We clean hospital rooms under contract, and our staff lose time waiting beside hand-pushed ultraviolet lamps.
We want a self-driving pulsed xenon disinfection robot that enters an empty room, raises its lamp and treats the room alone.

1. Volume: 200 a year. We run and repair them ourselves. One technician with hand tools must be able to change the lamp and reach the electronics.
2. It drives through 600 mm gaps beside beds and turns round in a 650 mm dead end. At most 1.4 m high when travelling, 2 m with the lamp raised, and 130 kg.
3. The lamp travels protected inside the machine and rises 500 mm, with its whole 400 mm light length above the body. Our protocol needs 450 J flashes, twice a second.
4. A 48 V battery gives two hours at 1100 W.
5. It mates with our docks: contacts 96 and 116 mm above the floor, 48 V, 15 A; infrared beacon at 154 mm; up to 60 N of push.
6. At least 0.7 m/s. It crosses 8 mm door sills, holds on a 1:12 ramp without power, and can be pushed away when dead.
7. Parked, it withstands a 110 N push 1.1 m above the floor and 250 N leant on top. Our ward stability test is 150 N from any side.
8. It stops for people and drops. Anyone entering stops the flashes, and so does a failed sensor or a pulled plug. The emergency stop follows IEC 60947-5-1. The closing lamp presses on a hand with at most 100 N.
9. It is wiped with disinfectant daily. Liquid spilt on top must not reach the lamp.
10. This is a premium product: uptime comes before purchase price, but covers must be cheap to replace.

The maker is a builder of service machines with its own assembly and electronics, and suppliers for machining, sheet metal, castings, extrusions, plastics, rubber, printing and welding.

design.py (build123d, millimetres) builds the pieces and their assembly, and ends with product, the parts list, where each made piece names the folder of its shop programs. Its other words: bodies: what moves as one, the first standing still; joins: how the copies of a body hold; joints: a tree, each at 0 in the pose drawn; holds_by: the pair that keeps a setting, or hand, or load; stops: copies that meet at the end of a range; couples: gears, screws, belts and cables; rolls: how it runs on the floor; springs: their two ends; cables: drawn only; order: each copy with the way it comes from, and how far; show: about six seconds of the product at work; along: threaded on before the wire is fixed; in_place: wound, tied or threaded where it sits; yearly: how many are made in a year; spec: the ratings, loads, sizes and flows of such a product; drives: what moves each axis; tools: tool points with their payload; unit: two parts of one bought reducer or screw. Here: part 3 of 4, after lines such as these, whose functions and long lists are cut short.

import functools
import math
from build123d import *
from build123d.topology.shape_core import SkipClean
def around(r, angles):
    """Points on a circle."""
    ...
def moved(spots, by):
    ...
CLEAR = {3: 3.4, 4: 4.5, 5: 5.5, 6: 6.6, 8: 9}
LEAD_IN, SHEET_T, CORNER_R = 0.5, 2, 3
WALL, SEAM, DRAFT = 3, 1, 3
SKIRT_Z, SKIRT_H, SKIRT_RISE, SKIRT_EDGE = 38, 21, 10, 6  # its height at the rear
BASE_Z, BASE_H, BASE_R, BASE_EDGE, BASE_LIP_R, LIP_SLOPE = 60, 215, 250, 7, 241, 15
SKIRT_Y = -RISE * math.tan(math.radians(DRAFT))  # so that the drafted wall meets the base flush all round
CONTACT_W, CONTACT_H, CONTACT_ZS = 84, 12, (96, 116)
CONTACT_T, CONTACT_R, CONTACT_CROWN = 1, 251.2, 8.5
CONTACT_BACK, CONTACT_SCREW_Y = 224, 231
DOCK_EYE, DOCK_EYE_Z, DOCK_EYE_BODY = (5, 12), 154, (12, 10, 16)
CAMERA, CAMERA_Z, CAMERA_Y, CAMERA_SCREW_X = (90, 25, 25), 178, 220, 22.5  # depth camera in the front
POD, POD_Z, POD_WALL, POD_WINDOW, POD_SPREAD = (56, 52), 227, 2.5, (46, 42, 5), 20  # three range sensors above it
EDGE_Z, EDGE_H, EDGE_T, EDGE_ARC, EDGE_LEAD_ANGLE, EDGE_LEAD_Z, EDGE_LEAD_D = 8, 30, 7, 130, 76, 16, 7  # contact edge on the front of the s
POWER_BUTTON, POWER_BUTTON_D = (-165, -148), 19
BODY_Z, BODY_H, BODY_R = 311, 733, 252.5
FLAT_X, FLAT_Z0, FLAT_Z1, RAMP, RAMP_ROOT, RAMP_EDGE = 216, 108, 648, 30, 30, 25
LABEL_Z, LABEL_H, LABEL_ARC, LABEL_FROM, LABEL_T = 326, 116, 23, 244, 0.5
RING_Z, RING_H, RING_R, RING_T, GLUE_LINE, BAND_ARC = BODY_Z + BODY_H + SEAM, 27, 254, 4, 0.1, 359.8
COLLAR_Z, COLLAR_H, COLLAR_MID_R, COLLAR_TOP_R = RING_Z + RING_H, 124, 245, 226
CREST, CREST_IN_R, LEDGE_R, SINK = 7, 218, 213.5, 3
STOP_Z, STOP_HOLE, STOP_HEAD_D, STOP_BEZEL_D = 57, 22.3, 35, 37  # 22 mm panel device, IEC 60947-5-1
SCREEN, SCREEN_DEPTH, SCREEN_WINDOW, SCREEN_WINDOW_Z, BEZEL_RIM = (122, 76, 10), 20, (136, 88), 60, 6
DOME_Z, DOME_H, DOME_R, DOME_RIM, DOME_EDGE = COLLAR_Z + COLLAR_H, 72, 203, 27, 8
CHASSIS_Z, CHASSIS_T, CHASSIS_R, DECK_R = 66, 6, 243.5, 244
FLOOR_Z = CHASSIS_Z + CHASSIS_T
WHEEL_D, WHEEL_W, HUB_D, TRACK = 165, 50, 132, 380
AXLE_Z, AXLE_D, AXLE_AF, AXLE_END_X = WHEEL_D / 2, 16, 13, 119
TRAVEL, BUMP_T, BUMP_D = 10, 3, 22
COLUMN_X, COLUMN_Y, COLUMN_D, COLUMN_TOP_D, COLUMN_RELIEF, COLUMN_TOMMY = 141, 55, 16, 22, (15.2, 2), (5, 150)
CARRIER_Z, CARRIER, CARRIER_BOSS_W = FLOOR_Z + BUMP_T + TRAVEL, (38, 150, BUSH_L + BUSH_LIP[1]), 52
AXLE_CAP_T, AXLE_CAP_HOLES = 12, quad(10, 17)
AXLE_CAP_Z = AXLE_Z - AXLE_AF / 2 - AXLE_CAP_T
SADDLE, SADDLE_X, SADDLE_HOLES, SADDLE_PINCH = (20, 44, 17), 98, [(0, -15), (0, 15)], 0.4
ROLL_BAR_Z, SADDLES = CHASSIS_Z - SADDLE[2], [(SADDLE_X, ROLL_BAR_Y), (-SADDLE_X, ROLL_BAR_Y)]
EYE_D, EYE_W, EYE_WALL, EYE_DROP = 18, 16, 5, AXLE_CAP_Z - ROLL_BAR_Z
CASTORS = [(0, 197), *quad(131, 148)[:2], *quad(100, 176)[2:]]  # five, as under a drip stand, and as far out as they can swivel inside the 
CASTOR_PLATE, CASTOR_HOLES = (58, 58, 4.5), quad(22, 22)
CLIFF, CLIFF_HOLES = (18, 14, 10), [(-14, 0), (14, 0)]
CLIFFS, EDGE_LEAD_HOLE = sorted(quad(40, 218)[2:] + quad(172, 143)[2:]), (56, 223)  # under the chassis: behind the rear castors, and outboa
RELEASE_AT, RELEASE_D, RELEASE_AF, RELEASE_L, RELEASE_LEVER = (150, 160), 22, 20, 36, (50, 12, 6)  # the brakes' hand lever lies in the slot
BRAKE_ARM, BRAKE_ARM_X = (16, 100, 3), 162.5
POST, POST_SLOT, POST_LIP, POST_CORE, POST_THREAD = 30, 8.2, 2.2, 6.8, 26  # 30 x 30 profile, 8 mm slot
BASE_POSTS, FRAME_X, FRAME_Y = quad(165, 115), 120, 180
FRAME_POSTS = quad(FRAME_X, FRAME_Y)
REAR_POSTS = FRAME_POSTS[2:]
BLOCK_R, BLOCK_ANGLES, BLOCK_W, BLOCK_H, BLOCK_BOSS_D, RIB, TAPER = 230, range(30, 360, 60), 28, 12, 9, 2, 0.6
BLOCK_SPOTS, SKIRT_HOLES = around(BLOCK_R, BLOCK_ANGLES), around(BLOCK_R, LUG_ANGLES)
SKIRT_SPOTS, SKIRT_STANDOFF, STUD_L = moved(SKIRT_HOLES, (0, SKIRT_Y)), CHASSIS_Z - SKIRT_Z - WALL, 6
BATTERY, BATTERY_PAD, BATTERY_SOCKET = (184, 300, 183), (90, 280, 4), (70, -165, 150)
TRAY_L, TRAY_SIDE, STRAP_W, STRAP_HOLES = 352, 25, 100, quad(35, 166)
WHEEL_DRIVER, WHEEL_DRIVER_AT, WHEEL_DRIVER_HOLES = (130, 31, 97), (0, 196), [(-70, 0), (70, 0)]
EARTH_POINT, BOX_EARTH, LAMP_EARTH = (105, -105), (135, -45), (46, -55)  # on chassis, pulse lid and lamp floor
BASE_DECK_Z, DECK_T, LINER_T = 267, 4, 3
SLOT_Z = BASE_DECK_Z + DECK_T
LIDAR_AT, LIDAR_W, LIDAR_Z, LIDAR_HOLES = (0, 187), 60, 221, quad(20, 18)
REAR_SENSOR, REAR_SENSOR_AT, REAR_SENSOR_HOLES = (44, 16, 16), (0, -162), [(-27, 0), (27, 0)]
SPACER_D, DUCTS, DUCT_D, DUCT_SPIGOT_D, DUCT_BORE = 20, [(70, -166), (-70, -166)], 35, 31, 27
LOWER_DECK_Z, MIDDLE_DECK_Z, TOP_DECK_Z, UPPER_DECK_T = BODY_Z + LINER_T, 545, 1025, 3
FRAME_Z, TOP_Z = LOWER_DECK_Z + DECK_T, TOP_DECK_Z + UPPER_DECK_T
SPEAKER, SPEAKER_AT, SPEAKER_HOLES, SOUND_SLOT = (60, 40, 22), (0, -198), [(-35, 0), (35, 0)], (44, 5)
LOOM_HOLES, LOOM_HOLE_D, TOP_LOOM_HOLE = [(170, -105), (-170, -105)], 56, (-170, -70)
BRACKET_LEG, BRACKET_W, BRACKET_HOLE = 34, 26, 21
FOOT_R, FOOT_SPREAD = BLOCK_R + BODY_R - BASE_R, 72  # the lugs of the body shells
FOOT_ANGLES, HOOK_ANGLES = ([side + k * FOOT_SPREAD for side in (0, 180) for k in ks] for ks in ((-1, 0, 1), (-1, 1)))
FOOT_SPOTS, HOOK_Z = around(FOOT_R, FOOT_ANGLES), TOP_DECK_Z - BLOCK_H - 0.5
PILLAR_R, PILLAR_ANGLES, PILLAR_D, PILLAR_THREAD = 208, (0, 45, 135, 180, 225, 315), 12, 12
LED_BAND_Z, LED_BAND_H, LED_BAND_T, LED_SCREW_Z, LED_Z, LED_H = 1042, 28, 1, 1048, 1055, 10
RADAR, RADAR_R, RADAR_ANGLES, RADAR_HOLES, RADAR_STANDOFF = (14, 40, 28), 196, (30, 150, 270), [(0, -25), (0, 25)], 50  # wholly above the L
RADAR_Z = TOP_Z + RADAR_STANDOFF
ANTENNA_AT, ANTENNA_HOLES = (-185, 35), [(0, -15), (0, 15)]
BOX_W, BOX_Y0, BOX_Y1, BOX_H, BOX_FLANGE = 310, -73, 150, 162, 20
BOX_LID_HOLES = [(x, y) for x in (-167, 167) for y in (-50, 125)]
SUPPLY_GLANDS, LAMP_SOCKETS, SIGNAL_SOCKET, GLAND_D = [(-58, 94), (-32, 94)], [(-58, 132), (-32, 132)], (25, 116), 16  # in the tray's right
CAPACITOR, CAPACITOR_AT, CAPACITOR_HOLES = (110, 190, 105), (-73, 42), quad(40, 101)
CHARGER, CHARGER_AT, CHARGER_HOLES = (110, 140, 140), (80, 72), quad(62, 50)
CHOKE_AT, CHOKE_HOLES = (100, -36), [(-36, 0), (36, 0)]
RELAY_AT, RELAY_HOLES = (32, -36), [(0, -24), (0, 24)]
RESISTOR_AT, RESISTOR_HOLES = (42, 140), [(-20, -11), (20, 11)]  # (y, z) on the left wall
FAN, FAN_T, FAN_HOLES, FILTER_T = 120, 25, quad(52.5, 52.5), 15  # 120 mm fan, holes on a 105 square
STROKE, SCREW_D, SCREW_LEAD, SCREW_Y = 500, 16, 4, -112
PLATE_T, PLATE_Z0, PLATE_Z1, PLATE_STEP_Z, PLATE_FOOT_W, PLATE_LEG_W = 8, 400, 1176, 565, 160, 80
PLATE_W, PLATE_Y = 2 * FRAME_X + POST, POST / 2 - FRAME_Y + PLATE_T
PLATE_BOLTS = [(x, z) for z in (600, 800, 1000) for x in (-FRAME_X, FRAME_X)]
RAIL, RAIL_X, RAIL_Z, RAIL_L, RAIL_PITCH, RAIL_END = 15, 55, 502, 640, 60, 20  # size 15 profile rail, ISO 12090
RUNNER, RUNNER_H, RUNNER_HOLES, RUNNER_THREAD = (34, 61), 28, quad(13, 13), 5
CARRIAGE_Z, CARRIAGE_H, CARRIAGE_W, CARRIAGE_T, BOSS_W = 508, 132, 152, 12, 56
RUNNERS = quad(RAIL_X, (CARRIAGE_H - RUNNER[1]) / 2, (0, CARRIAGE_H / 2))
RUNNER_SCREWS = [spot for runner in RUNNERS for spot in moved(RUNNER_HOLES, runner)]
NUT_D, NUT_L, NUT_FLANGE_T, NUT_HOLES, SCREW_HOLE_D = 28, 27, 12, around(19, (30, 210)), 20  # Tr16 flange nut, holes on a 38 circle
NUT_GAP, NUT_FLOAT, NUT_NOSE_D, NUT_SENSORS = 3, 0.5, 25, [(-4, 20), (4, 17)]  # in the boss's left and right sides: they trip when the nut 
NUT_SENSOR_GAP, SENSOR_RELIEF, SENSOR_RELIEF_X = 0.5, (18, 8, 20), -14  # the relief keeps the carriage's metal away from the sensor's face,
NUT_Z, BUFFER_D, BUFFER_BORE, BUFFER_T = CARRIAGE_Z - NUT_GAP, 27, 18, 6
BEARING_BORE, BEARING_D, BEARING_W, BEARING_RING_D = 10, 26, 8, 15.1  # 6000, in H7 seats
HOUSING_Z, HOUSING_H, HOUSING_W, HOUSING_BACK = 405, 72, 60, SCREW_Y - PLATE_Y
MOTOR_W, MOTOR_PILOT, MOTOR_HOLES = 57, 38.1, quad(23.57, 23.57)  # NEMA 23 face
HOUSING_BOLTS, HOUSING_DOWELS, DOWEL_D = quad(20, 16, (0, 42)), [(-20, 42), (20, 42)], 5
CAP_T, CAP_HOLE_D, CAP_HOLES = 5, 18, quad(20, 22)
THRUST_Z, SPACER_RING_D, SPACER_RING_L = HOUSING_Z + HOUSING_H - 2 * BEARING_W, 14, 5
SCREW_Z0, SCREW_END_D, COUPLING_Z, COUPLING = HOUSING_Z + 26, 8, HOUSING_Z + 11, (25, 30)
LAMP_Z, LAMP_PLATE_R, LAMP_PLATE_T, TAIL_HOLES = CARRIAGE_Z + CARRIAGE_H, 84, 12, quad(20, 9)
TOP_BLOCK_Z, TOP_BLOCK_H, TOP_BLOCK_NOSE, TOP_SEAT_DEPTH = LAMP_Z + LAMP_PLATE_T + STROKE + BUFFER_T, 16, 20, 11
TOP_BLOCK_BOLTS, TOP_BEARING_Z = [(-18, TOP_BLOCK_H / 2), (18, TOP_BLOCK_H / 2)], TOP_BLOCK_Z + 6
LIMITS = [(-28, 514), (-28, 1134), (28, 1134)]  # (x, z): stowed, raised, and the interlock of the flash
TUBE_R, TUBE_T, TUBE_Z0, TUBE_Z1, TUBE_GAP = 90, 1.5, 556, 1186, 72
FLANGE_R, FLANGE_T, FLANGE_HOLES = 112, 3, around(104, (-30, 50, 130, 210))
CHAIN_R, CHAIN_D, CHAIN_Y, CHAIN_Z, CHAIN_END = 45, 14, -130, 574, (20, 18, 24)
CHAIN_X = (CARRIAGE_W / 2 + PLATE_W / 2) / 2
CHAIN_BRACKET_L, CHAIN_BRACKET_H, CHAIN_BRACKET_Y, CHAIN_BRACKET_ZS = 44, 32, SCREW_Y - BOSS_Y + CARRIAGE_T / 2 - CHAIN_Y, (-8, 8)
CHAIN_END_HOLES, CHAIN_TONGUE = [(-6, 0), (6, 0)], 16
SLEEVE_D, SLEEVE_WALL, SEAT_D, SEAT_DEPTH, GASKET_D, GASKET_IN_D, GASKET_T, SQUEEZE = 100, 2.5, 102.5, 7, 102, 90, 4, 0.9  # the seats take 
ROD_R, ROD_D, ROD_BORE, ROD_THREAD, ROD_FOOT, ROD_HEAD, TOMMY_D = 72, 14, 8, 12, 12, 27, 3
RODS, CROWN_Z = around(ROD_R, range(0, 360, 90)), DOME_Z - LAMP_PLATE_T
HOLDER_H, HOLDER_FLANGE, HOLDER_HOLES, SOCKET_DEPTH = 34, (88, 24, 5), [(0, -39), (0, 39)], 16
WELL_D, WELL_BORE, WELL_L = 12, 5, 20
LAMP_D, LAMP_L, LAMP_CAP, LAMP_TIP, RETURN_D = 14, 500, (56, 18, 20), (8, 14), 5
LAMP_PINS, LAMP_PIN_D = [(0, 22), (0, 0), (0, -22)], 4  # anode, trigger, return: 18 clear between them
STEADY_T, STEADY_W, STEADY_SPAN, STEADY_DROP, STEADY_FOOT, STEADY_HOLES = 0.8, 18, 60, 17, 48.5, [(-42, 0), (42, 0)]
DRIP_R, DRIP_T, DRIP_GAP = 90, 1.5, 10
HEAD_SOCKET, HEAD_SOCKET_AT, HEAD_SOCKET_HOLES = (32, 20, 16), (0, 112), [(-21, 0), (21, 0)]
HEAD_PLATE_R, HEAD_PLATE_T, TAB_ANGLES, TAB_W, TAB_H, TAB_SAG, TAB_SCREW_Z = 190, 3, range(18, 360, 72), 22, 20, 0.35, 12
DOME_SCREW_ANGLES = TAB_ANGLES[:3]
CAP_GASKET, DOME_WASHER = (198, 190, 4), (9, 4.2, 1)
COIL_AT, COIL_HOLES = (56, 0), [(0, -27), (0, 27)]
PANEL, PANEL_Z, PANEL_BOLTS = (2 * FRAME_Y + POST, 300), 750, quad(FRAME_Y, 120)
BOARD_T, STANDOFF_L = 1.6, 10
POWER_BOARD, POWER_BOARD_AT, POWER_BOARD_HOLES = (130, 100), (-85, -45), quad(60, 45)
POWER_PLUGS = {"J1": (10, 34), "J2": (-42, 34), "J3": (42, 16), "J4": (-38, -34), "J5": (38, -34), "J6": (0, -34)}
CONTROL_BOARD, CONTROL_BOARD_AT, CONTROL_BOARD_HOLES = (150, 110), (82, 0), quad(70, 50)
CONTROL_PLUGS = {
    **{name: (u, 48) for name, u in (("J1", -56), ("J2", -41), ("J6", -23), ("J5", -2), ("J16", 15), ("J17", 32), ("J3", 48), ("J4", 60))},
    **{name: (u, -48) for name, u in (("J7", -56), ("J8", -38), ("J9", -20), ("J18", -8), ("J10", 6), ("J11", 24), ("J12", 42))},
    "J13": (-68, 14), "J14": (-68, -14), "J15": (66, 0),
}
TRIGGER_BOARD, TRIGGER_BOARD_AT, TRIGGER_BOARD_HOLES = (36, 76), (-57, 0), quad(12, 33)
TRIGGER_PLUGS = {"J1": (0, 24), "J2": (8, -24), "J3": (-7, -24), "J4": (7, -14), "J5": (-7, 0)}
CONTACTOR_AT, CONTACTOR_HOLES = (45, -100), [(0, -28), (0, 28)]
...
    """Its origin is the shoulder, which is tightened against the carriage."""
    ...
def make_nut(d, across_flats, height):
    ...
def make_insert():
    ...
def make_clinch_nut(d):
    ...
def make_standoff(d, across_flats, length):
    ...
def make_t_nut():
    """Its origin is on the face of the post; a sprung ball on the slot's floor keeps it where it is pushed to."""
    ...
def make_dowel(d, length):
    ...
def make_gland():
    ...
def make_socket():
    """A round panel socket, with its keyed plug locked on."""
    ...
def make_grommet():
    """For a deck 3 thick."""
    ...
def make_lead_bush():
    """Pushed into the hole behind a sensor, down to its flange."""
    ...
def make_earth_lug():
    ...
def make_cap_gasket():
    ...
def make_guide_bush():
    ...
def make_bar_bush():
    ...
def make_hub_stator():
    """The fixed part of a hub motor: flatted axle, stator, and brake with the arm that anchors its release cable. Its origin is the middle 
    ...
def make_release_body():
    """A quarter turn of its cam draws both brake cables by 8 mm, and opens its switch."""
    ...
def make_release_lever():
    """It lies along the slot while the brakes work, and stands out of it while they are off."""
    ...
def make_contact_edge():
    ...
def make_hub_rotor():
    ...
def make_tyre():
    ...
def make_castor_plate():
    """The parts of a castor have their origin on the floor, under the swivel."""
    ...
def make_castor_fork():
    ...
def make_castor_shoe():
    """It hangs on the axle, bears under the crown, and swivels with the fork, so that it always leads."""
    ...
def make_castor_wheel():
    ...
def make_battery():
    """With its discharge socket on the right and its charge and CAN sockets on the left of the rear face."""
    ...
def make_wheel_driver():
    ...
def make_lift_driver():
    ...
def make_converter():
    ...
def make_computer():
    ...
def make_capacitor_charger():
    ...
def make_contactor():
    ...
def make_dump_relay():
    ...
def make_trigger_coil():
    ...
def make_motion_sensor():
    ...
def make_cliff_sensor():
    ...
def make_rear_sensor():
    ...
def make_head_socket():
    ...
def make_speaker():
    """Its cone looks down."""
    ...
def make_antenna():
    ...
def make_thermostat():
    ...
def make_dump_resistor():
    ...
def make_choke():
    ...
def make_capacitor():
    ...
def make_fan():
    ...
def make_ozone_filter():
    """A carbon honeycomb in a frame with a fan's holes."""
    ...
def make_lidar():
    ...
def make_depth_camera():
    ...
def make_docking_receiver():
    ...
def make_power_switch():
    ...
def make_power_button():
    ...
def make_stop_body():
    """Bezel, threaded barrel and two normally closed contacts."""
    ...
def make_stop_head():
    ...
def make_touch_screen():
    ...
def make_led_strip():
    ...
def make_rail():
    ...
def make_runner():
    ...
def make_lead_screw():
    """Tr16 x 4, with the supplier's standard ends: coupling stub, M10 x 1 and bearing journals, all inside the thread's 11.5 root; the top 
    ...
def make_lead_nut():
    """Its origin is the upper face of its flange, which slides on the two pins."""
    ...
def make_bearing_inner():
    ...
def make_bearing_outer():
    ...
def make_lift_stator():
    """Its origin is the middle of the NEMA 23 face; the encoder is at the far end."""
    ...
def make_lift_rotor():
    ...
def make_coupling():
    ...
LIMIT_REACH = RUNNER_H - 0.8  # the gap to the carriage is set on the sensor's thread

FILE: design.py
def make_limit_switch():
    """Inductive, M8 x 1; its origin is on the face of the back plate."""
    with BuildPart() as switch:
        peg(8, LIMIT_REACH + 18, (0, 0, -18))
    return switch.part


def make_chain_end():
    """The end link of a drag chain: a sleeve, and a tongue for two screws; its origin is at their height."""
    w, d, length = CHAIN_END
    with BuildPart() as link:
        block(CHAIN_END, (0, 0, -length - CHAIN_TONGUE / 2))
        holes(CHAIN_D + 0.5, [(0, 0.5)])
        block((w, 2, CHAIN_TONGUE), (0, 1 - d / 2, -CHAIN_TONGUE / 2))
        holes(CLEAR[3], CHAIN_END_HOLES, Plane.XZ)
    return link.part


def make_lamp_holder():
    """Ceramic, with three spring sockets. Each lead is joined at the bottom of a well and potted: the way from a joint to the earthed floor is 40 at 3 kV, and 55 at the trigger."""
    with BuildPart() as holder:
        with BuildSketch():
            SlotOverall(*HOLDER_FLANGE[:2], rotation=90)
        extrude(amount=HOLDER_FLANGE[2])
        with BuildSketch():
            SlotOverall(LAMP_CAP[0] + 4, LAMP_CAP[1] + 4, rotation=90)
        extrude(amount=HOLDER_H)
        for x, y in LAMP_PINS:
            peg(WELL_D, WELL_L, (x, y, -WELL_L))
        holes(WELL_BORE, LAMP_PINS, depth=WELL_L)
        seat(LAMP_PIN_D, LAMP_PINS, Plane.XY.offset(HOLDER_H), SOCKET_DEPTH + 1)
        holes(CLEAR[3], HOLDER_HOLES)
    return holder.part


SEAT_Z0, SEAT_Z1 = LAMP_Z + LAMP_PLATE_T - SEAT_DEPTH, CROWN_Z + SEAT_DEPTH
FLASH_Z = SEAT_Z0 + HOLDER_H


def make_flash_lamp():
    """Single-ended: the return rod runs down beside the tube in a quartz capillary, between two ceramic caps."""
    with BuildSketch() as cap:
        SlotOverall(*LAMP_CAP[:2], rotation=90)
    tip, pin = LAMP_TIP[0] / 2, LAMP_PIN_D / 2
    with BuildPart() as lamp:
        peg(LAMP_D, LAMP_L)
        peg(RETURN_D, LAMP_L, (*LAMP_PINS[2], 0))
        for z in (0, LAMP_L - LAMP_CAP[2]):
            extrude(Pos(0, 0, z) * cap.sketch, LAMP_CAP[2])
        revolve(half_section([(0, LAMP_L), (tip, LAMP_L), (tip, LAMP_L + LAMP_TIP[1] - tip), (tip / 2, LAMP_L + LAMP_TIP[1]), (0, LAMP_L + LAMP_TIP[1])]), Axis.Z)
        for x, y in LAMP_PINS:
            peg(LAMP_PIN_D, SOCKET_DEPTH, (x, y, -SOCKET_DEPTH))
        chamfer(lamp.edges().group_by(Axis.Z)[0], pin / 2)
    return lamp.part


def make_quartz_sleeve():
    return washer(SLEEVE_D, SLEEVE_D - 2 * SLEEVE_WALL, SEAT_Z1 - SEAT_Z0 - 2 * (GASKET_T - SQUEEZE))


# Where the copies stand

FLIP = Rot(180, 0, 0)
SIDES = [Rot(0, 0, 0), Rot(0, 0, 180)]  # right, then left


def on(face, spots, z=0, turn=Rot(0, 0, 0)):
    """Places at spots on a face, z above it."""
    return [face.location * Pos(x, y, z) * turn for x, y in spots]


def over(z, spots):
    return on(Plane.XY, spots, z)


def under(z, spots):
    """Upside down: screws that go in from below."""
    return on(Plane.XY, spots, z, FLIP)


def within(place, face):
    """A face of a piece, where that piece stands."""
    return Plane(place * face.location)


def turned_to(angles, place):
    return [Rot(0, 0, a) * place for a in angles]


CARRIERS = [side * Pos(COLUMN_X, 0, CARRIER_Z) for side in SIDES]
HUBS = [side * facing((1, 0, 0), (TRACK / 2, 0, AXLE_Z)).location for side in SIDES]
AXLE_CAPS = [side * Pos(COLUMN_X, 0, AXLE_CAP_Z) for side in SIDES]
SKIRT = Pos(0, SKIRT_Y, SKIRT_Z)
PODS = turned_to((-POD_SPREAD, POD_SPREAD), Pos(0, 0, POD_Z)) + [Pos(0, 0, POD_Z) * Rot(0, 180, 0)]  # right and left look down, the middle one up
POD_FACES = [within(place, POD_FACE) for place in PODS]
TRAY_Z = FLOOR_Z + SHEET_T
CONTACT_FACES = [facing((side, 0, 0), (side * (CONTACT_W / 2 - CONTACT_T), -CONTACT_SCREW_Y, 0)) for side in (1, -1)]
CAMERA_FACE = facing((0, 1, 0), (0, CAMERA_Y, CAMERA_Z))
BRACKET_FACES = [facing((-math.copysign(1, x), 0, 0), (x - math.copysign(POST / 2, x), y, MIDDLE_DECK_Z - BRACKET_HOLE)) for x, y in REAR_POSTS]
BOX, BOX_FLOOR_Z, LID_Z = Pos(0, 0, FRAME_Z), FRAME_Z + SHEET_T, FRAME_Z + BOX_H + SHEET_T
GLANDS, HV_SOCKETS, BOX_SOCKET = (on(within(BOX, wall), spots) for wall, spots in ((RIGHT_WALL, SUPPLY_GLANDS), (RIGHT_WALL, LAMP_SOCKETS), (LEFT_WALL, [SIGNAL_SOCKET])))
PLATE_FRONT, PLATE_REAR = facing((0, 1, 0), (0, PLATE_Y, 0)), facing((0, -1, 0), (0, PLATE_Y - PLATE_T, 0))
LIFT_AXIS, HOUSING_TOP = [(0, SCREW_Y)], HOUSING_Z + HOUSING_H
BEARINGS = [Pos(0, SCREW_Y, z) for z in (THRUST_Z, THRUST_Z + BEARING_W, TOP_BEARING_Z)]
POWER_SIDE, SIGNAL_SIDE = (facing((side, 0, 0), (side * (PLATE_W / 2 + SHEET_T), 0, PANEL_Z)) for side in (1, -1))
CHAIN_LINKS = [(side, y, z, Rot(0, 0, turn)) for side in (1, -1) for y, z, turn in ((CHAIN_Y, CHAIN_Z, 0), (CHAIN_Y + 2 * CHAIN_R, CHAIN_Z + STROKE / 2, 180))]  # right, then left: moving, fixed
CHAIN_ENDS = [Pos(side * CHAIN_X, y, z) * turn for side, y, z, turn in CHAIN_LINKS]
CHAIN_BRACKETS = [end * Rot(0, 90 - 90 * link[0], 0) * Pos(CARRIAGE_W / 2 - CHAIN_X, 0) for end, link in zip(CHAIN_ENDS, CHAIN_LINKS)]
NUT_SENSOR_SEATS = [(within(Pos(0, SCREW_Y, CARRIAGE_Z), side), [spot]) for side, spot in zip(BOSS_SIDES, NUT_SENSORS)]
NUT_SENSOR_OUT = LIMIT_REACH + NUT_SENSOR_GAP + NUT_D / 2 - BOSS_W / 2  # of its origin
BOARD_SCREWS = [(POWER_SIDE, moved(POWER_BOARD_HOLES, POWER_BOARD_AT)), (SIGNAL_SIDE, moved(CONTROL_BOARD_HOLES, CONTROL_BOARD_AT))]
UNDER_LAMP = Plane((0, 0, LAMP_Z), x_dir=(1, 0, 0), z_dir=(0, 0, -1))
BOARD_SCREWS.append((UNDER_LAMP, moved(TRIGGER_BOARD_HOLES, TRIGGER_BOARD_AT)))
SEATS = [Pos(0, 0, SEAT_Z0), Pos(0, 0, SEAT_Z1) * FLIP]
HEAD_TOP = DOME_Z + HEAD_PLATE_T
DRIP_Z = HEAD_TOP + FILTER_T + FAN_T + DRIP_GAP
LUGS = turned_to(BLOCK_ANGLES, Pos(0, 0, BASE_DECK_Z) * FLIP) + turned_to(FOOT_ANGLES, Pos(FOOT_R - BLOCK_R, 0, FRAME_Z)) + turned_to(HOOK_ANGLES, Pos(FOOT_R - BLOCK_R, 0, HOOK_Z))
EARTHS = over(FLOOR_Z, [EARTH_POINT]) + over(LID_Z, [BOX_EARTH]) + under(LAMP_Z, [LAMP_EARTH])
COLLAR, DOME = Pos(0, 0, COLLAR_Z), Pos(0, 0, DOME_Z)
STOP_FACE, SCREEN_FACE = within(COLLAR, collar_face(-1, STOP_Z)), within(COLLAR, collar_face(1))
TAB_DEPTH = (WALL + TAB_SAG) * math.cos(math.radians(DRAFT)) + HEAD_PLATE_T

if __name__ == "__main__":
    cap, button, clinch = make_cap_screw, make_button_screw, make_clinch_nut
    castor_plate, castor_fork, castor_wheel, base_post, frame_post = make_castor_plate(), make_castor_fork(), make_castor_wheel(), make_base_post(), make_frame_post()
    carrier, bush, column, bump_ring, spring, axle_cap = make_wheel_carrier(), make_guide_bush(), make_guide_column(), make_bump_ring(), make_suspension_spring(), make_axle_cap()
    hub_stator, hub_rotor, tyre, spacer, duct, lug = make_hub_stator(), make_hub_rotor(), make_tyre(), make_slot_spacer(), make_cable_duct(), make_cover_lug()
    insert, strip, t_nut, bracket, gland, grommet = make_insert(), make_charging_strip(), make_t_nut(), make_deck_bracket(), make_gland(), make_grommet()
    skirt_standoff, board_standoff, fan, dowel = make_standoff(4, 7, SKIRT_STANDOFF), make_standoff(3, 5.5, STANDOFF_L), make_fan(), make_dowel(DOWEL_D, 16)
    rail, runner, inner_ring, outer_ring, buffer, limit_switch = make_rail(), make_runner(), make_bearing_inner(), make_bearing_outer(), make_lift_buffer(), make_limit_switch()
    chain_bracket, chain_end, pillar, sensor, rod, gasket = make_chain_bracket(), make_chain_end(), make_collar_pillar(), make_motion_sensor(), make_cage_rod(), make_sleeve_gasket()
    shell, side_panel, seam_strip, earth_lug = make_body_shell(), make_side_panel(), make_seam_strip(), make_earth_lug()
    cliff_sensor, socket, nut_pin, sensor_standoff, drip_spacer = make_cliff_sensor(), make_socket(), make_nut_pin(), make_standoff(3, 5.5, RADAR_STANDOFF), washer(8, 4.3, DRIP_GAP)
    gland_nut, switch_nut, rod_nut = make_nut(GLAND_D, 20, 5), make_nut(8, 13, 4), make_nut(ROD_THREAD, 18, 10.8)
    castor_shoe, saddle, bar_bush, pod, pod_nut = make_castor_shoe(), make_bar_saddle(), make_bar_bush(), make_sensor_pod(), make_nut(3, 5.5, 2.4)
    assembly = Compound(children=[
        Pos(0, 0, CHASSIS_Z) * make_chassis_plate(),  # Chassis plate-1
        *[place * castor_plate for place in over(0, CASTORS)],  # Castor plate
        *[place * castor_fork for place in over(0, CASTORS)],  # Castor fork
        *[place * castor_shoe for place in over(0, CASTORS)],  # Castor shoe
        *[place * castor_wheel for place in over(0, CASTORS)],  # Castor wheel
        *[place * button(6, 10) for place in under(CHASSIS_Z - CASTOR_PLATE[2], CASTOR_SCREWS)],  # Castor screw
        *[place * cliff_sensor for place in under(CHASSIS_Z, CLIFFS)],  # Cliff sensor
        *[place * button(3, 6) for place in under(CHASSIS_Z - SHEET_T, CLIFF_SCREWS)],  # Cliff screw
        *[place * base_post for place in over(FLOOR_Z, BASE_POSTS)],  # Base post
        *[place * cap(8, 25) for place in under(CHASSIS_Z, BASE_POSTS)],  # Post screw
        *[place * carrier for place in CARRIERS],  # Wheel carrier
        *[place * bush for place in over(CARRIER_Z, COLUMNS)],  # Guide bush
        *[place * hub_stator for place in HUBS],  # Hub stator
        *[place * hub_rotor for place in HUBS],  # Hub rotor
        *[place * tyre for place in HUBS],  # Tyre
        *[place * axle_cap for place in AXLE_CAPS],  # Axle cap
        *[place * spot * cap(6, 25) for place in AXLE_CAPS for spot in under(0, AXLE_CAP_HOLES)],  # Axle screw
        *[place * column for place in over(FLOOR_Z, COLUMNS)],  # Guide column
        *[place * bump_ring for place in over(FLOOR_Z, COLUMNS) + over(FLOOR_Z + COLUMN_SHOULDER - BUMP_T, COLUMNS)],  # Bump ring
        *[place * button(6, 16) for place in under(CHASSIS_Z, COLUMNS) + over(SLOT_Z, COLUMNS)],  # Column screw
        *[place * spring for place in over(SPRING_Z, COLUMNS)],  # Suspension spring
        *[place * EYE_FACE.offset(-EYE_W).location * bar_bush for place in AXLE_CAPS],  # Bar bush
        *[facing((1, 0, 0), (x - EYE_W / 2, y, ROLL_BAR_Z)).location * bar_bush for x, y in SADDLES],  # Bar bush
        Pos(0, 0, ROLL_BAR_Z) * make_roll_bar(),  # Roll bar-1
        *[place * saddle for place in over(ROLL_BAR_Z, SADDLES) + under(ROLL_BAR_Z, SADDLES)],  # Bar saddle
        *[place * button(6, 40) for place in under(ROLL_BAR_Z - SADDLE[2], SADDLE_SCREWS)],  # Saddle screw
        Pos(0, 0, FLOOR_Z) * make_battery_tray(),  # Battery tray-1
        Pos(0, 0, TRAY_Z) * make_battery(),  # Battery-1
        Pos(0, 0, TRAY_Z + BATTERY[2]) * make_battery_pad(),  # Battery pad-1
        Pos(0, 0, TRAY_Z) * make_battery_strap(),  # Battery strap-1

        *[place * button(6, 10) for place in over(TRAY_Z + SHEET_T, STRAP_HOLES)],  # Strap screw
        Pos(*WHEEL_DRIVER_AT, FLOOR_Z) * make_wheel_driver(),  # Wheel driver-1
        *[place * cap(4, 8) for place in over(TRAY_Z, DRIVER_SCREWS)],  # Driver screw
        *[place * earth_lug for place in EARTHS],  # Earth lug
        *[place * Pos(0, 0, 1) * cap(5, 6) for place in EARTHS],  # Earth screw
        Pos(0, 0, BASE_DECK_Z) * make_base_deck(),  # Base deck-1
        Pos(0, 0, SLOT_Z) * make_lower_liner(),  # Lower liner-1
        Pos(*LIDAR_AT, BASE_DECK_Z) * make_lidar_bracket(),  # Lidar bracket-1
        Pos(*LIDAR_AT, LIDAR_Z) * make_lidar(),  # Lidar-1
        *[place * button(3, 6) for place in under(LIDAR_Z - SHEET_T, moved(LIDAR_HOLES, LIDAR_AT))],  # Lidar screw
        *[place * cap(4, 6) for place in under(BASE_DECK_Z - SHEET_T, BASE_DECK_TAPS[4])],  # Lidar bracket screw
        Pos(*REAR_SENSOR_AT, SLOT_Z + LINER_T) * make_rear_sensor(),  # Rear sensor-1
        *[place * button(3, 8) for place in over(SLOT_Z + LINER_T + SHEET_T, REAR_SENSOR_SCREWS)],  # Rear sensor screw
        *[place * make_lead_bush() for place in over(FLOOR_Z, [*CLIFFS, EDGE_LEAD_HOLE]) + under(BASE_DECK_Z, [REAR_SENSOR_AT])],  # Lead bush
        Pos(*POWER_BUTTON, SLOT_Z) * make_power_switch(),  # Power switch-1
        Pos(*POWER_BUTTON, SLOT_Z) * make_power_button(),  # Power button-1
        Pos(*POWER_BUTTON, BASE_DECK_Z - 3) * make_nut(POWER_BUTTON_D, 22, 3),  # Power button nut-1
        Pos(0, 0, SLOT_Z) * RELEASE * make_release_body(),  # Release body-1
        Pos(0, 0, SLOT_Z) * RELEASE * make_release_lever(),  # Release lever-1
        Pos(*RELEASE_AT, BASE_DECK_Z - 4) * make_nut(RELEASE_D, 27, 4),  # Release nut-1
        *[place * spacer for place in over(SLOT_Z, BASE_POSTS)],  # Slot spacer
        *[place * duct for place in over(BASE_DECK_Z, DUCTS)],  # Cable duct
        Pos(0, 0, BASE_Z) * make_rear_base_shell(),  # Rear base shell-1
        Pos(0, 0, BASE_Z) * Rot(0, 0, 180) * make_front_base_shell(),  # Front base shell-1
        *[place * lug for place in LUGS],  # Cover lug
        *[place * insert for place in over(BASE_DECK_Z, BLOCK_SPOTS) + under(FRAME_Z, FOOT_SPOTS)],  # Lug insert
        make_contact_block(),  # Contact block-1
        *[Pos(0, 0, z) * strip for z in CONTACT_ZS],  # Charging strip
        *[face.location * Pos(0, z) * insert for face in CONTACT_FACES for z in CONTACT_ZS],  # Contact insert
        *[face.location * Pos(0, z, CONTACT_T) * button(4, 8) for face in CONTACT_FACES for z in CONTACT_ZS],  # Contact screw
        facing((0, -1, 0), (0, WALL + 0.2 - BASE_R, DOCK_EYE_Z)).location * make_docking_receiver(),  # Docking receiver-1
        Pos(0, 0, CAMERA_Z) * make_camera_holder(),  # Camera holder-1
        CAMERA_FACE.location * make_depth_camera(),  # Depth camera-1
        *[place * button(3, 8) for place in on(CAMERA_FACE, [(-CAMERA_SCREW_X, 0), (CAMERA_SCREW_X, 0)], -4, FLIP)],  # Camera screw
        *[place * pod for place in PODS],  # Sensor pod
        *[face.location * cliff_sensor for face in POD_FACES[:2]],  # Cliff sensor
        POD_FACES[2].location * cliff_sensor,  # Overhang sensor-1
        *[place * button(3, 8) for face in POD_FACES for place in on(face, CLIFF_HOLES, SHEET_T)],  # Pod screw
        *[place * pod_nut for face in POD_FACES for place in on(face, CLIFF_HOLES, -POD_WALL, FLIP)],  # Pod nut
        *[place * skirt_standoff for place in under(CHASSIS_Z, SKIRT_SPOTS)],  # Skirt standoff
        SKIRT * make_skirt(),  # Skirt-1
        SKIRT * Rot(0, 0, 90 - EDGE_ARC / 2) * make_contact_edge(),  # Contact edge-1
        *[place * button(4, 10) for place in under(SKIRT_Z, SKIRT_SPOTS)],  # Skirt screw
        Pos(0, 0, LOWER_DECK_Z) * make_lower_deck(),  # Lower deck-1
        Pos(0, 0, BODY_Z) * make_upper_liner(),  # Upper liner-1
        Pos(*SPEAKER_AT, FRAME_Z) * make_speaker(),  # Speaker-1
        *[place * button(3, 6) for place in over(FRAME_Z + SHEET_T, SPEAKER_SCREWS)],  # Speaker screw
        *[place * cap(8, 70) for place in over(FRAME_Z, BASE_POSTS)],  # Through bolt
        *[place * frame_post for place in over(FRAME_Z, FRAME_POSTS)],  # Frame post
        *[place * button(8, 25) for place in under(LOWER_DECK_Z, FRAME_POSTS) + over(TOP_Z, FRAME_POSTS)],  # Frame screw
        BOX * make_pulse_tray(),  # Pulse tray-1
        *[place * clinch(4) for place in under(LID_Z - 2 * SHEET_T, BOX_LID_HOLES)],  # Lid nut
        *[place * clinch(3) for place in on(within(BOX, RESISTOR_FACE), RESISTOR_HOLES, -SHEET_T, FLIP)],  # Resistor nut
        Pos(*CAPACITOR_AT, BOX_FLOOR_Z) * make_capacitor(),  # Pulse capacitor-1
        Pos(*CHARGER_AT, BOX_FLOOR_Z) * make_capacitor_charger(),  # Capacitor charger-1
        Pos(*CHOKE_AT, BOX_FLOOR_Z) * make_choke(),  # Pulse choke-1
        Pos(*RELAY_AT, BOX_FLOOR_Z) * make_dump_relay(),  # Dump relay-1
        *[place * cap(4, 8) for place in over(BOX_FLOOR_Z + SHEET_T, PULSE_SCREWS)],  # Pulse screw
        BOX * RESISTOR_FACE.location * make_dump_resistor(),  # Dump resistor-1
        *[place * button(3, 6) for place in on(within(BOX, RESISTOR_FACE), RESISTOR_HOLES, SHEET_T)],  # Resistor screw
        BOX * make_pulse_lid(),  # Pulse lid-1
        *[place * clinch(4) for place in under(LID_Z - SHEET_T, FAN_HOLES)],  # Fan nut
        Pos(*BOX_EARTH, LID_Z - SHEET_T) * FLIP * clinch(5),  # Earth nut-1
        *[place * gland for place in GLANDS],  # Gland
        *[place * socket for place in HV_SOCKETS],  # Lamp socket
        BOX_SOCKET[0] * socket,  # Signal socket-1
        *[place * Pos(0, 0, -SHEET_T) * FLIP * gland_nut for place in GLANDS + HV_SOCKETS + BOX_SOCKET],  # Gland nut
        *[place * cap(4, 8) for place in over(LID_Z, BOX_LID_HOLES)],  # Lid screw
        *[Pos(0, 0, z) * fan for z in (LID_Z, HEAD_TOP + FILTER_T)],  # Fan
        *[place * cap(4, 30) for place in over(LID_Z + FAN_T, FAN_HOLES)],  # Box fan screw
        *[face.location * t_nut for face in BRACKET_FACES],  # Bracket nut
        *[Pos(0, 0, BRACKET_HOLE) * Location(Plane(face.origin, x_dir=face.z_dir, z_dir=(0, 0, 1))) * bracket for face in BRACKET_FACES],  # Deck bracket
        *[face.offset(UPPER_DECK_T).location * cap(6, 10) for face in BRACKET_FACES],  # Bracket screw
        *[place * clinch(5) for place in under(MIDDLE_DECK_Z - UPPER_DECK_T, BRACKET_SCREWS)],  # Deck nut
        Pos(0, 0, MIDDLE_DECK_Z) * make_middle_deck(),  # Middle deck-1
        *[place * cap(5, 10) for place in over(MIDDLE_DECK_Z + UPPER_DECK_T, BRACKET_SCREWS)],  # Deck screw
        *[place * grommet for place in over(MIDDLE_DECK_Z, LOOM_HOLES) + over(TOP_DECK_Z, [TOP_LOOM_HOLE])],  # Grommet
        PLATE_FRONT.offset(-PLATE_T).location * make_back_plate(),  # Back plate-1
        *[place * t_nut for place in on(PLATE_FRONT, PLATE_BOLTS, -PLATE_T)],  # Plate nut
        *[place * cap(6, 16) for place in on(PLATE_FRONT, PLATE_BOLTS)],  # Plate screw
        *[place * rail for place in on(PLATE_FRONT, [(-RAIL_X, RAIL_Z), (RAIL_X, RAIL_Z)])],  # Rail
        *[place * runner for place in on(PLATE_FRONT, moved(sorted(RUNNERS), (0, CARRIAGE_Z)))],  # Runner
        *[place * cap(4, 16) for place in on(PLATE_FRONT, BACK_PLATE_TAPS[4], RAIL - 5.3)],  # Rail screw
        Pos(0, SCREW_Y, CARRIAGE_Z) * make_carriage(),  # Carriage-1
        *[place * cap(4, 16) for place in on(PLATE_FRONT, moved(RUNNER_SCREWS, (0, CARRIAGE_Z)), RUNNER_H + CARRIAGE_T)],  # Runner screw
        Pos(0, SCREW_Y, SCREW_Z0) * make_lead_screw(),  # Lead screw-1
        Pos(0, SCREW_Y, NUT_Z) * make_lead_nut(),  # Lead nut-1
        *[place * nut_pin for place in under(CARRIAGE_Z, moved(NUT_HOLES, *LIFT_AXIS))],  # Nut pin
        *[place * limit_switch for face, spots in NUT_SENSOR_SEATS for place in on(face, spots, NUT_SENSOR_OUT, FLIP)],  # Nut sensor
        Pos(0, SCREW_Y, HOUSING_Z) * make_screw_housing(),  # Screw housing-1
        *[place * inner_ring for place in BEARINGS],  # Bearing inner ring
        *[place * outer_ring for place in BEARINGS],  # Bearing outer ring
        Pos(0, SCREW_Y, HOUSING_TOP) * make_bearing_cap(),  # Bearing cap-1
        *[place * cap(4, 12) for place in over(HOUSING_TOP + CAP_T, moved(CAP_HOLES, *LIFT_AXIS))],  # Cap screw
        *[Pos(0, SCREW_Y, z) * buffer for z in (HOUSING_TOP + CAP_T, TOP_BLOCK_Z - BUFFER_T, NUT_Z + NUT_L)],  # Lift buffer
        Pos(0, SCREW_Y, THRUST_Z - SPACER_RING_L) * make_bearing_spacer(),  # Bearing spacer-1
        Pos(0, SCREW_Y, THRUST_Z - SPACER_RING_L - 8) * make_nut(BEARING_BORE, 17, 8),  # Lock nut-1
        Pos(0, SCREW_Y, COUPLING_Z) * make_coupling(),  # Coupling-1
        Pos(0, SCREW_Y, HOUSING_Z) * make_lift_stator(),  # Lift stator-1
        Pos(0, SCREW_Y, HOUSING_Z) * make_lift_rotor(),  # Lift rotor-1
        *[place * cap(4, 16) for place in under(HOUSING_Z - 5, moved(MOTOR_HOLES, *LIFT_AXIS))],  # Motor screw
        *[place * dowel for place in on(PLATE_FRONT, moved(HOUSING_DOWELS, (0, HOUSING_Z)), -PLATE_T)],  # Dowel
        Pos(0, SCREW_Y, TOP_BLOCK_Z) * make_top_block(),  # Top block-1
        *[place * cap(6, 20) for place in on(PLATE_REAR, BACK_PLATE_BOLTS)],  # Block screw
        *[place * limit_switch for place in on(PLATE_REAR, LIMITS, -PLATE_T, FLIP)],  # Limit switch
        *[place * switch_nut for face, spots in [(PLATE_REAR, LIMITS), *NUT_SENSOR_SEATS] for place in on(face, spots)],  # Switch nut
        *[place * chain_bracket for place in CHAIN_BRACKETS],  # Chain bracket
        *[place * spot * cap(4, 8) for place in CHAIN_BRACKETS for spot in on(Plane.YZ, [(CHAIN_BRACKET_Y, z) for z in CHAIN_BRACKET_ZS], SHEET_T)],  # Chain bracket screw
        *[place * spot * clinch(3) for place in CHAIN_BRACKETS for spot in on(CHAIN_WEB, CHAIN_END_HOLES, -SHEET_T, FLIP)],  # Chain nut
        *[place * chain_end for place in CHAIN_ENDS],  # Chain end
        *[place * spot * button(3, 6) for place in CHAIN_BRACKETS for spot in on(CHAIN_WEB, CHAIN_END_HOLES, 2)],  # Chain screw
        POWER_SIDE.offset(-SHEET_T).location * make_power_panel(),  # Power panel-1
        SIGNAL_SIDE.offset(-SHEET_T).location * make_signal_panel(),  # Signal panel-1
        *[place * clinch(4) for place in on(POWER_SIDE, POWER_UNIT_SCREWS, -SHEET_T, FLIP) + on(SIGNAL_SIDE, COMPUTER_SCREWS, -SHEET_T, FLIP)],  # Unit nut
        *[place * clinch(3) for face, spots in BOARD_SCREWS[:2] for place in on(face, spots, -SHEET_T, FLIP)],  # Standoff nut
        *[place * clinch(4) for place in on(POWER_SIDE, POWER_ANCHOR) + on(SIGNAL_SIDE, SIGNAL_ANCHOR)],  # Anchor nut
        *[place * t_nut for side in (POWER_SIDE, SIGNAL_SIDE) for place in on(side, PANEL_BOLTS, -SHEET_T)],  # Panel nut
        *[place * cap(6, 10) for side in (POWER_SIDE, SIGNAL_SIDE) for place in on(side, PANEL_BOLTS)],  # Panel screw
        POWER_SIDE.location * Pos(CONTACTOR_AT) * make_contactor(),  # Contactor-1
        POWER_SIDE.location * Pos(CONVERTER_AT) * make_converter(),  # Converter-1
        POWER_SIDE.location * Pos(LIFT_DRIVER_AT) * make_lift_driver(),  # Lift driver-1
        SIGNAL_SIDE.location * Pos(COMPUTER_AT) * make_computer(),  # Computer-1
        *[place * cap(4, 8) for place in on(POWER_SIDE, POWER_UNIT_SCREWS, SHEET_T) + on(SIGNAL_SIDE, COMPUTER_SCREWS, SHEET_T)],  # Unit screw
        *[place * board_standoff for face, spots in BOARD_SCREWS for place in on(face, spots)],  # Board standoff
        POWER_SIDE.location * Pos(*POWER_BOARD_AT, STANDOFF_L) * make_power_board(),  # Power board-1
        SIGNAL_SIDE.location * Pos(*CONTROL_BOARD_AT, STANDOFF_L) * make_control_board(),  # Control board-1
        UNDER_LAMP.location * Pos(*TRIGGER_BOARD_AT, STANDOFF_L) * make_trigger_board(),  # Trigger board-1
        *[place * button(3, 6) for face, spots in BOARD_SCREWS for place in on(face, spots, STANDOFF_L + BOARD_T)],  # Board screw
        Pos(0, 0, TOP_DECK_Z) * make_top_deck(),  # Top deck-1
        Pos(0, 0, TUBE_Z0) * Rot(0, 0, TUBE_GAP / 2 - 90) * make_storage_tube(),  # Storage tube-1
        Pos(0, 0, TOP_Z) * make_tube_flange(),  # Tube flange-1
        *[place * clinch(4) for place in under(TOP_DECK_Z, FLANGE_HOLES)],  # Flange nut
        *[place * cap(4, 10) for place in over(TOP_Z + FLANGE_T, FLANGE_HOLES)],  # Flange screw
        *[place * pillar for place in turned_to(PILLAR_ANGLES, Pos(PILLAR_R, 0, TOP_Z))],  # Collar pillar
        *[place * cap(4, 12) for place in under(TOP_DECK_Z, around(PILLAR_R, PILLAR_ANGLES))],  # Pillar screw
        *[place * sensor_standoff for place in over(TOP_Z, RADAR_SCREWS)],  # Sensor standoff
        *[place * sensor for place in turned_to(RADAR_ANGLES, Pos(RADAR_R, 0, RADAR_Z))],  # Motion sensor
        *[place * button(3, 6) for place in over(RADAR_Z + SHEET_T, RADAR_SCREWS)],  # Sensor screw
        Pos(*ANTENNA_AT, TOP_Z) * make_antenna(),  # Antenna-1
        *[place * button(3, 6) for place in over(TOP_Z + SHEET_T, ANTENNA_SCREWS)],  # Antenna screw
        Pos(0, 0, LED_BAND_Z) * Rot(0, 0, 90) * make_led_band(),  # LED band-1
        Pos(0, 0, LED_Z) * Rot(0, 0, 91) * make_led_strip(),  # LED strip-1
        *[place * button(3, 8) for place in turned_to(PILLAR_ANGLES, facing((1, 0, 0), (PILLAR_R + PILLAR_D / 2 + LED_BAND_T, 0, LED_SCREW_Z)).location)],  # Band screw
        *[side * Pos(0, 0, BODY_Z) * shell for side in SIDES],  # Body shell
        *[side * facing((1, 0, 0), (FLAT_X, 0, BODY_Z + (FLAT_Z0 + FLAT_Z1) / 2)).location * side_panel for side in SIDES],  # Side panel
        *[side * Pos(0, -BODY_R, BODY_Z) * seam_strip for side in SIDES],  # Seam strip
        *[place * button(4, 10) for place in over(SLOT_Z, BLOCK_SPOTS) + under(LOWER_DECK_Z, FOOT_SPOTS)],  # Shell screw
        Pos(0, 0, LABEL_Z) * Rot(0, 0, LABEL_FROM) * make_rating_plate(),  # Rating plate-1
        Pos(0, 0, RING_Z) * Rot(0, 0, 90) * make_light_ring(),  # Light ring-1
        COLLAR * make_collar(),  # Collar-1
        STOP_FACE.location * make_stop_body(),  # Stop switch-1
        STOP_FACE.location * make_stop_head(),  # Stop button-1
        STOP_FACE.offset(-WALL - 0.48).location * FLIP * make_nut(22, 27, 4),  # Stop nut-1
        COLLAR * make_screen_bezel(),  # Screen bezel-1
        SCREEN_FACE.offset(-SCREEN_DEPTH).location * make_touch_screen(),  # Touch screen-1
        *[place * button(4, 12) for place in over(DOME_Z - SINK, around(PILLAR_R, PILLAR_ANGLES))],  # Collar screw

        Pos(0, 0, LAMP_Z) * make_lamp_floor(),  # Lamp floor-1
        *[place * cap(5, 16) for place in over(LAMP_Z + LAMP_PLATE_T - TAIL_SINK[1], TAIL_SCREWS)],  # Floor screw
        UNDER_LAMP.location * Pos(COIL_AT) * make_trigger_coil(),  # Trigger coil-1
        *[place * button(3, 8) for place in on(UNDER_LAMP, moved(COIL_HOLES, COIL_AT), SHEET_T)],  # Coil screw
        *[place * rod for place in over(LAMP_Z + LAMP_PLATE_T, RODS)],  # Cage rod
        SEATS[0] * make_lamp_holder(),  # Lamp holder-1
        *[place * cap(3, 10) for place in over(SEAT_Z0 + HOLDER_FLANGE[2], HOLDER_HOLES)],  # Holder screw
        *[place * gasket for place in SEATS],  # Sleeve gasket
        Pos(0, 0, FLASH_Z) * make_flash_lamp(),  # Flash lamp-1
        Pos(0, 0, SEAT_Z0 + GASKET_T - SQUEEZE) * make_quartz_sleeve(),  # Quartz sleeve-1
        DOME * FLIP * make_lamp_crown(),  # Lamp crown-1
        DOME * make_lamp_steady(),  # Lamp steady-1
        *[place * button(3, 6) for place in over(DOME_Z + STEADY_T, STEADY_HOLES)],  # Steady screw
        DOME * make_head_plate(),  # Head plate-1
        *[DOME * dome_seat(a).offset(-TAB_DEPTH).location * FLIP * clinch(4) for a in DOME_SCREW_ANGLES],  # Clinch nut
        DOME * FLIP * make_cap_gasket(),  # Cap gasket-1
        *[place * rod_nut for place in over(HEAD_TOP, RODS)],  # Rod nut
        Pos(0, 0, HEAD_TOP) * make_ozone_filter(),  # Ozone filter-1
        Pos(*HEAD_SOCKET_AT, HEAD_TOP) * make_head_socket(),  # Head socket-1
        *[place * button(3, 6) for place in over(HEAD_TOP + SHEET_T, HEAD_SOCKET_SCREWS)],  # Socket screw
        *[place * drip_spacer for place in over(DRIP_Z - DRIP_GAP, FAN_HOLES)],  # Drip spacer
        Pos(0, 0, DRIP_Z) * make_drip_cap(),  # Drip cap-1
        Pos(0, 0, DRIP_Z + DRIP_T) * make_thermostat(),  # Thermostat-1
        Pos(0, 0, DRIP_Z) * FLIP * make_nut(4, 7, 3.2),  # Thermostat nut-1
        *[place * cap(4, 65) for place in over(DRIP_Z + DRIP_T, FAN_HOLES)],  # Head fan screw
        DOME * make_dome(),  # Dome-1
        *[DOME * dome_seat(a).location * washer(*DOME_WASHER) for a in DOME_SCREW_ANGLES],  # Dome washer
        *[DOME * dome_seat(a).offset(DOME_WASHER[2]).location * button(4, 10) for a in DOME_SCREW_ANGLES],  # Dome screw
    ])


# Cables

def way(d, *corners, body="frame"):
    """The points of a cable on one body: straight from corner to corner, with bends of a little over three diameters' radius."""
    points = [Vector(p) for p in corners]
    legs = [(b - a).normalized() for a, b in zip(points, points[1:])]
    stops = [(points[0], legs[0])]
    for corner, before, after in zip(points[1:], legs, legs[1:]):
        cut = 3.2 * d * math.tan(math.radians(before.get_angle(after)) / 2)
        stops += [(corner - before * cut, before), (corner + after * cut, after)]
    return [[body, [round(v, 2) for v in p], [round(v, 4) for v in u]] for p, u in stops + [(points[-1], legs[-1])]]


def cable(d, colour, *corners, body="frame"):
    return {"d": d, "finish": f"{colour} rubber", "through": way(d, *corners, body=body)}


def plug(face, board_at, spot, rise):
    """A plug's place on its board, and the corner that lies rise above it."""
    u, v = board_at[0] + spot[0], board_at[1] + spot[1]
    return [tuple(face.from_local_coords((u, v, STANDOFF_L + BOARD_T + h))) for h in (0, rise)]


def power(name, rise, pole=(0, 0)):
    return plug(POWER_SIDE, POWER_BOARD_AT, moved([POWER_PLUGS[name]], pole)[0], rise)


def control(name, rise):
    return plug(SIGNAL_SIDE, CONTROL_BOARD_AT, CONTROL_PLUGS[name], rise)


def trigger(name, rise):
    return plug(UNDER_LAMP, TRIGGER_BOARD_AT, TRIGGER_PLUGS[name], rise)


def wheel_lead(side, body):
    """Phases, Hall sensors, encoder and brake: out of the axle, and along the battery to the driver."""
    x, (_, y) = side * 99, WHEEL_DRIVER_AT
    return {"d": 6, "finish": "black rubber", "through": way(6, (side * AXLE_END_X, 0, AXLE_Z), (x, 0, AXLE_Z), (x, 0, 103), body=body) + way(6, (x, 55, 155), (x, y, 155), (side * WHEEL_DRIVER[0] / 2, y, 155))}


def through_chain(side, d, colour, across, before, after, turn_in, turn_out):
    """A lead that runs down the right (1) or the left (-1) drag chain, across (x, y) from its middle, and on to the lamp head."""
    x, fixed, moving = side * CHAIN_X + across[0], CHAIN_Y + 2 * CHAIN_R + across[1], CHAIN_Y - across[1]
    return {"d": d, "finish": f"{colour} rubber", "through": way(d, *before, (x, fixed, turn_in), (x, fixed, CHAIN_MOUTH + STROKE / 2)) + way(d, (x, moving, CHAIN_MOUTH), (x, moving, turn_out), *after, body="lamp head")}


def port(place, out):
    """The point on the axis of a gland or socket that lies so far outside its wall."""
    return tuple((place * Pos(0, 0, out)).position)


def cliff(k, side, z):
    """One of the two leads of a cliff sensor, where it enters the chassis from below, and the corner above it."""
    return [(CLIFFS[k][0] + 1.7 * side, CLIFFS[k][1], height) for height in (CHASSIS_Z, z)]


def pod_lead(k, side):
    """One of the two leads of a sensor in a pod, and the corner behind the pod."""
    return [tuple(POD_FACES[k].from_local_coords((1.7 * side, 0, -back))) for back in (0, 27)]


def bowden(side, body, *corners):
    """A brake's release cable: up from its arm, in a free bow to the frame, and from below into the hand lever."""
    end = (*corners[-1][:2], SLOT_Z - RELEASE_L)
    return {"d": 5, "finish": "black plastic", "through": [[body, [side * BRAKE_ARM_X, 0, AXLE_Z + BRAKE_ARM[1]], [0, 0, 1]], *way(10, (side * 170, 50, 228), (side * 165, 62, 226), *corners, end)]}


# Rails
#   48 V, 40 A: battery (the power button wakes its BMS) > two 6 mm2 cores > power board J1. It is charged at 15 A through the two strips, which the pack keeps dead off the dock
#     F1 5 A > J2 > converter;  J3 > contactor > switched bus: F2 15 A > J4 > wheel driver, F3 5 A > J5 > lift driver, F4 30 A > J6 > two 4 mm2 cores > capacitor charger
#   24 V, 6 A: converter > computer (which feeds lidar, camera, range sensors, screen and speaker), and control board J13
#   5 V, 0.5 A: on the control board, for its processor and the docking receiver
#   3 kV, 450 J at 2 Hz: charger > capacitor > choke > lamp sockets > right drag chain > lamp; the dump relay shorts the capacitor through its resistor whenever its coil is dead
# Motors: wheel driver > hub motors with Hall sensors and encoders (15 A each, commanded by CAN, ramps of 1 m/s2); lift driver > stepper and encoder (3 A, step and direction from J1)
#   Brakes: control board J18, on a switch of their own > wheel driver's terminals > motor leads. Without current they hold 145 N; a 1:12 ramp pulls with 94 N
#     They are lifted only once the wheel driver reports that it holds, and stay set while lift and lamp work
#     The hand lever frees both by Bowden cables, without any power; its switch > wheel driver's enable, so that it can't drive with the brakes off
#   The head comes down by its own weight only, 80 N. If it meets a hand, the nut drops away from it; after 4 of the 10 mm of float, the first nut sensor sends the lift back up
#     After 7, the second takes the 24 V from the lift driver's safe-torque-off input (J6 > J1), with no program between; a broken lead does the same
# Stop button: J3; one contact feeds the contactor's coil (J2) and the brakes (J18), the other lies in the safety loop
# Safety loop, contacts in series that no program can bridge: 24 V > head thermostat (J6) > stop button > three motion sensors (J5, J16, J17) > dump resistor's thermal switch (J8) > raised interlock (J12) > ARMED
#   ARMED alone feeds the dump relay's coil, the charger's enable and the trigger's gate drive: an open contact, a dead sensor or a pulled plug stops the flashes and empties the capacitor
#   The charger's enable has a switch of its own (off for travel, and after each flash), and runs through the dump relay's auxiliary contact, so that the charger never feeds the resistor
#   Before each cycle the processor opens each motion sensor by its test input and sees the loop drop; it watches both fans' tachos
# Control board: J4 light ring, J6 left drag chain > trigger board > both nut sensors, and head socket > head fan and thermostat; J7 docking receiver, J9 box fan, J10 and J11 limits, J14 computer
#   The 5 V leads (J7, J14, and J1, which also carries the 24 V for the lift driver's safe-torque-off input), the light ring, the interlock and the supply each have a plug that fits no other socket on the board
# Computer: CAN > battery's BMS (charge, and the dock's current) > wheel driver; CAN > six cliff sensors and the overhang sensor > rear sensor; speaker for the countdown; antenna for the tablet that starts and stops it
#   Forward, 0.8 m/s: it stops in 410 mm, 0.1 s of delay included. The two front cliff sensors see the floor, and feet on it, from 60 before the shell to 650 before the castors and 500 to each side; no echo counts as a drop
#     The overhang sensor keeps a 750 table edge in view until it is 140 away. The contact edge > wheel driver's quick-stop input
#   Backward, only onto the dock, 0.1 m/s and 60 N: it stops in 15 mm, and the four rear cliff sensors lead the castors by 20 or more, however the edge runs
# Earth: chassis > pulse lid > lamp floor, each on a screw of its own
# The head's lead ends in an M5 plug, 6.5 across, which passes the bore of its cage rod
PLUS_Y, MINUS_Y, TERMINAL_X, RESISTOR_Z = CAPACITOR_AT[1] - 30, CAPACITOR_AT[1] + 30, CAPACITOR_AT[0], FRAME_Z + RESISTOR_AT[1]
DRIVER_TOP, CHAIN_MOUTH, SOCKET_TOP = FLOOR_Z + WHEEL_DRIVER[2], CHAIN_Z - CHAIN_TONGUE / 2 - CHAIN_END[2], HEAD_TOP + HEAD_SOCKET[2]
RADARS, POLE = around(RADAR_R, RADAR_ANGLES), 3.6  # the poles of an XT60 plug, from its middle
LED_FEED = around(216.7, [210])[0]
CABLES = [
    # Power
    cable(5.5, "red", (75, -162, 186), (75, -162, 362), (187, -106, 362), (187, -106, 580), (200, -78.6, 640), *power("J1", 51.4, (-POLE, 0))[::-1]),
    cable(5.5, "black", (69, -157, 186), (69, -157, 352), (186, -98, 352), (186, -98, 580), (200, -71.4, 640), *power("J1", 51.4, (POLE, 0))[::-1]),
    cable(6, "red", *power("J4", 39.4), (188, -123, 620), (174, -122, 570), (174, -122, 340), (76, -172, 340), (76, -172, 215), (115, -172, 215), (115, 196, 215), (50, 196, 215), (50, 196, DRIVER_TOP)),
    wheel_lead(1, "right slide"),
    wheel_lead(-1, "left slide"),
    cable(5, "red", *power("J6", 41.4, (-POLE, 0)), (190, -88.6, 635), (174, -99, 590), (174, -99, 490), (174, -90, 455), (174, -90, 412), (207, -90, 412), port(GLANDS[0], 52), (116, -58, 412), (116, 2, 412)),
    cable(5, "black", *power("J6", 41.4, (POLE, 0)), (190, -81.4, 635), (174, -88, 590), (174, -88, 500), (206, -75, 470), (206, -32, 440), port(GLANDS[1], 51), (126, -32, 412), (126, 2, 412)),
    cable(5.5, "red", *power("J3", 43.4, (0, POLE)), (192, -5, 724.6), (192, -5, 659), (184, 41, 659)),
    cable(5.5, "red", *power("J3", 43.4, (0, -POLE)), (192, -43, 641), (184, 41, 641)),
    cable(5, "red", *power("J5", 35.4), (184, -20, 690), (184, -20, 815), (167, 33, 815)),
    cable(5, "red", *power("J2", 41.4), (190, -100, 765), (192, 44, 765), (169, 44, 765)),
    cable(7, "black", (160, 33, 850), (160, -160, 850), (160, -160, 640), (155, -105, 580), (155, -105, 385), (70, SCREW_Y, 385), (MOTOR_W / 2, SCREW_Y, 385)),
    cable(5, "black", (169, 126, 765), (188, 126, 765), (188, 126, 935), (-165, 126, 935), (-165, 126, 825)),
    cable(5, "black", (160, 135, 765), (160, 155, 765), (160, 155, 950), (-183, 155, 950), (-183, -14, 950), *control("J13", 34.4)[::-1]),
    cable(4, "red", (-44.2, -CONTACT_SCREW_Y, CONTACT_ZS[1]), (-64, -CONTACT_SCREW_Y, CONTACT_ZS[1]), (-64, -170, CONTACT_ZS[1]), (-64, -170, 150)),
    cable(4, "black", (-44.2, -CONTACT_SCREW_Y, CONTACT_ZS[0]), (-62, -CONTACT_SCREW_Y, CONTACT_ZS[0]), (-77, -164, CONTACT_ZS[0]), (-77, -164, 150)),
    cable(3, "grey", (*POWER_BUTTON, 241), (*POWER_BUTTON, 172), (-110, -168, 172), (-84, -168, 172)),
    cable(3, "green", (*EARTH_POINT, FLOOR_Z + 6), (*EARTH_POINT, 130), (94, -186, 130), (94, -186, 195), (63, -182, 215), (63, -170, 255), (63, -170, 380), (164, -110, 380), (164, -100, 500), (BOX_EARTH[0] + 3, BOX_EARTH[1], 500), (BOX_EARTH[0] + 3, BOX_EARTH[1], LID_Z + 6)),
    # Control board, upward
    cable(4, "grey", *control("J1", 23.4), (-172, -26, 920), (-158, 110, 920), (155, 110, 920), (155, 110, 872.5)),
    cable(3, "grey", *control("J2", 20.4), (-165, -41, 908), (-150, 100, 908), (150, 100, 908), (150, 12, 908), (150, 12, 650), (150, 25, 650)),
    cable(4, "yellow", *control("J3", 23.4), (-172, -130, 850), (-168, -89, 1000), (-168, -89, 1122), (-175, -145, 1122), (-100, -200, 1122), (-50, -213, 1122), (-7.5, -213, 1122)),
    cable(3, "grey", *control("J4", 29.4), (-178, -142, 850), (-178, -89, 1000), (-178, -89, 1082), (*LED_FEED, 1082), (*LED_FEED, LED_Z + LED_H)),
    cable(4, "grey", *control("J5", 23.4), (-172, -80, 950), (-171, -56, 1005), (-171, -56, 1050), (-120, 110, 1050), (60, 140, 1050), (*RADARS[0], 1050), (*RADARS[0], RADAR_Z)),
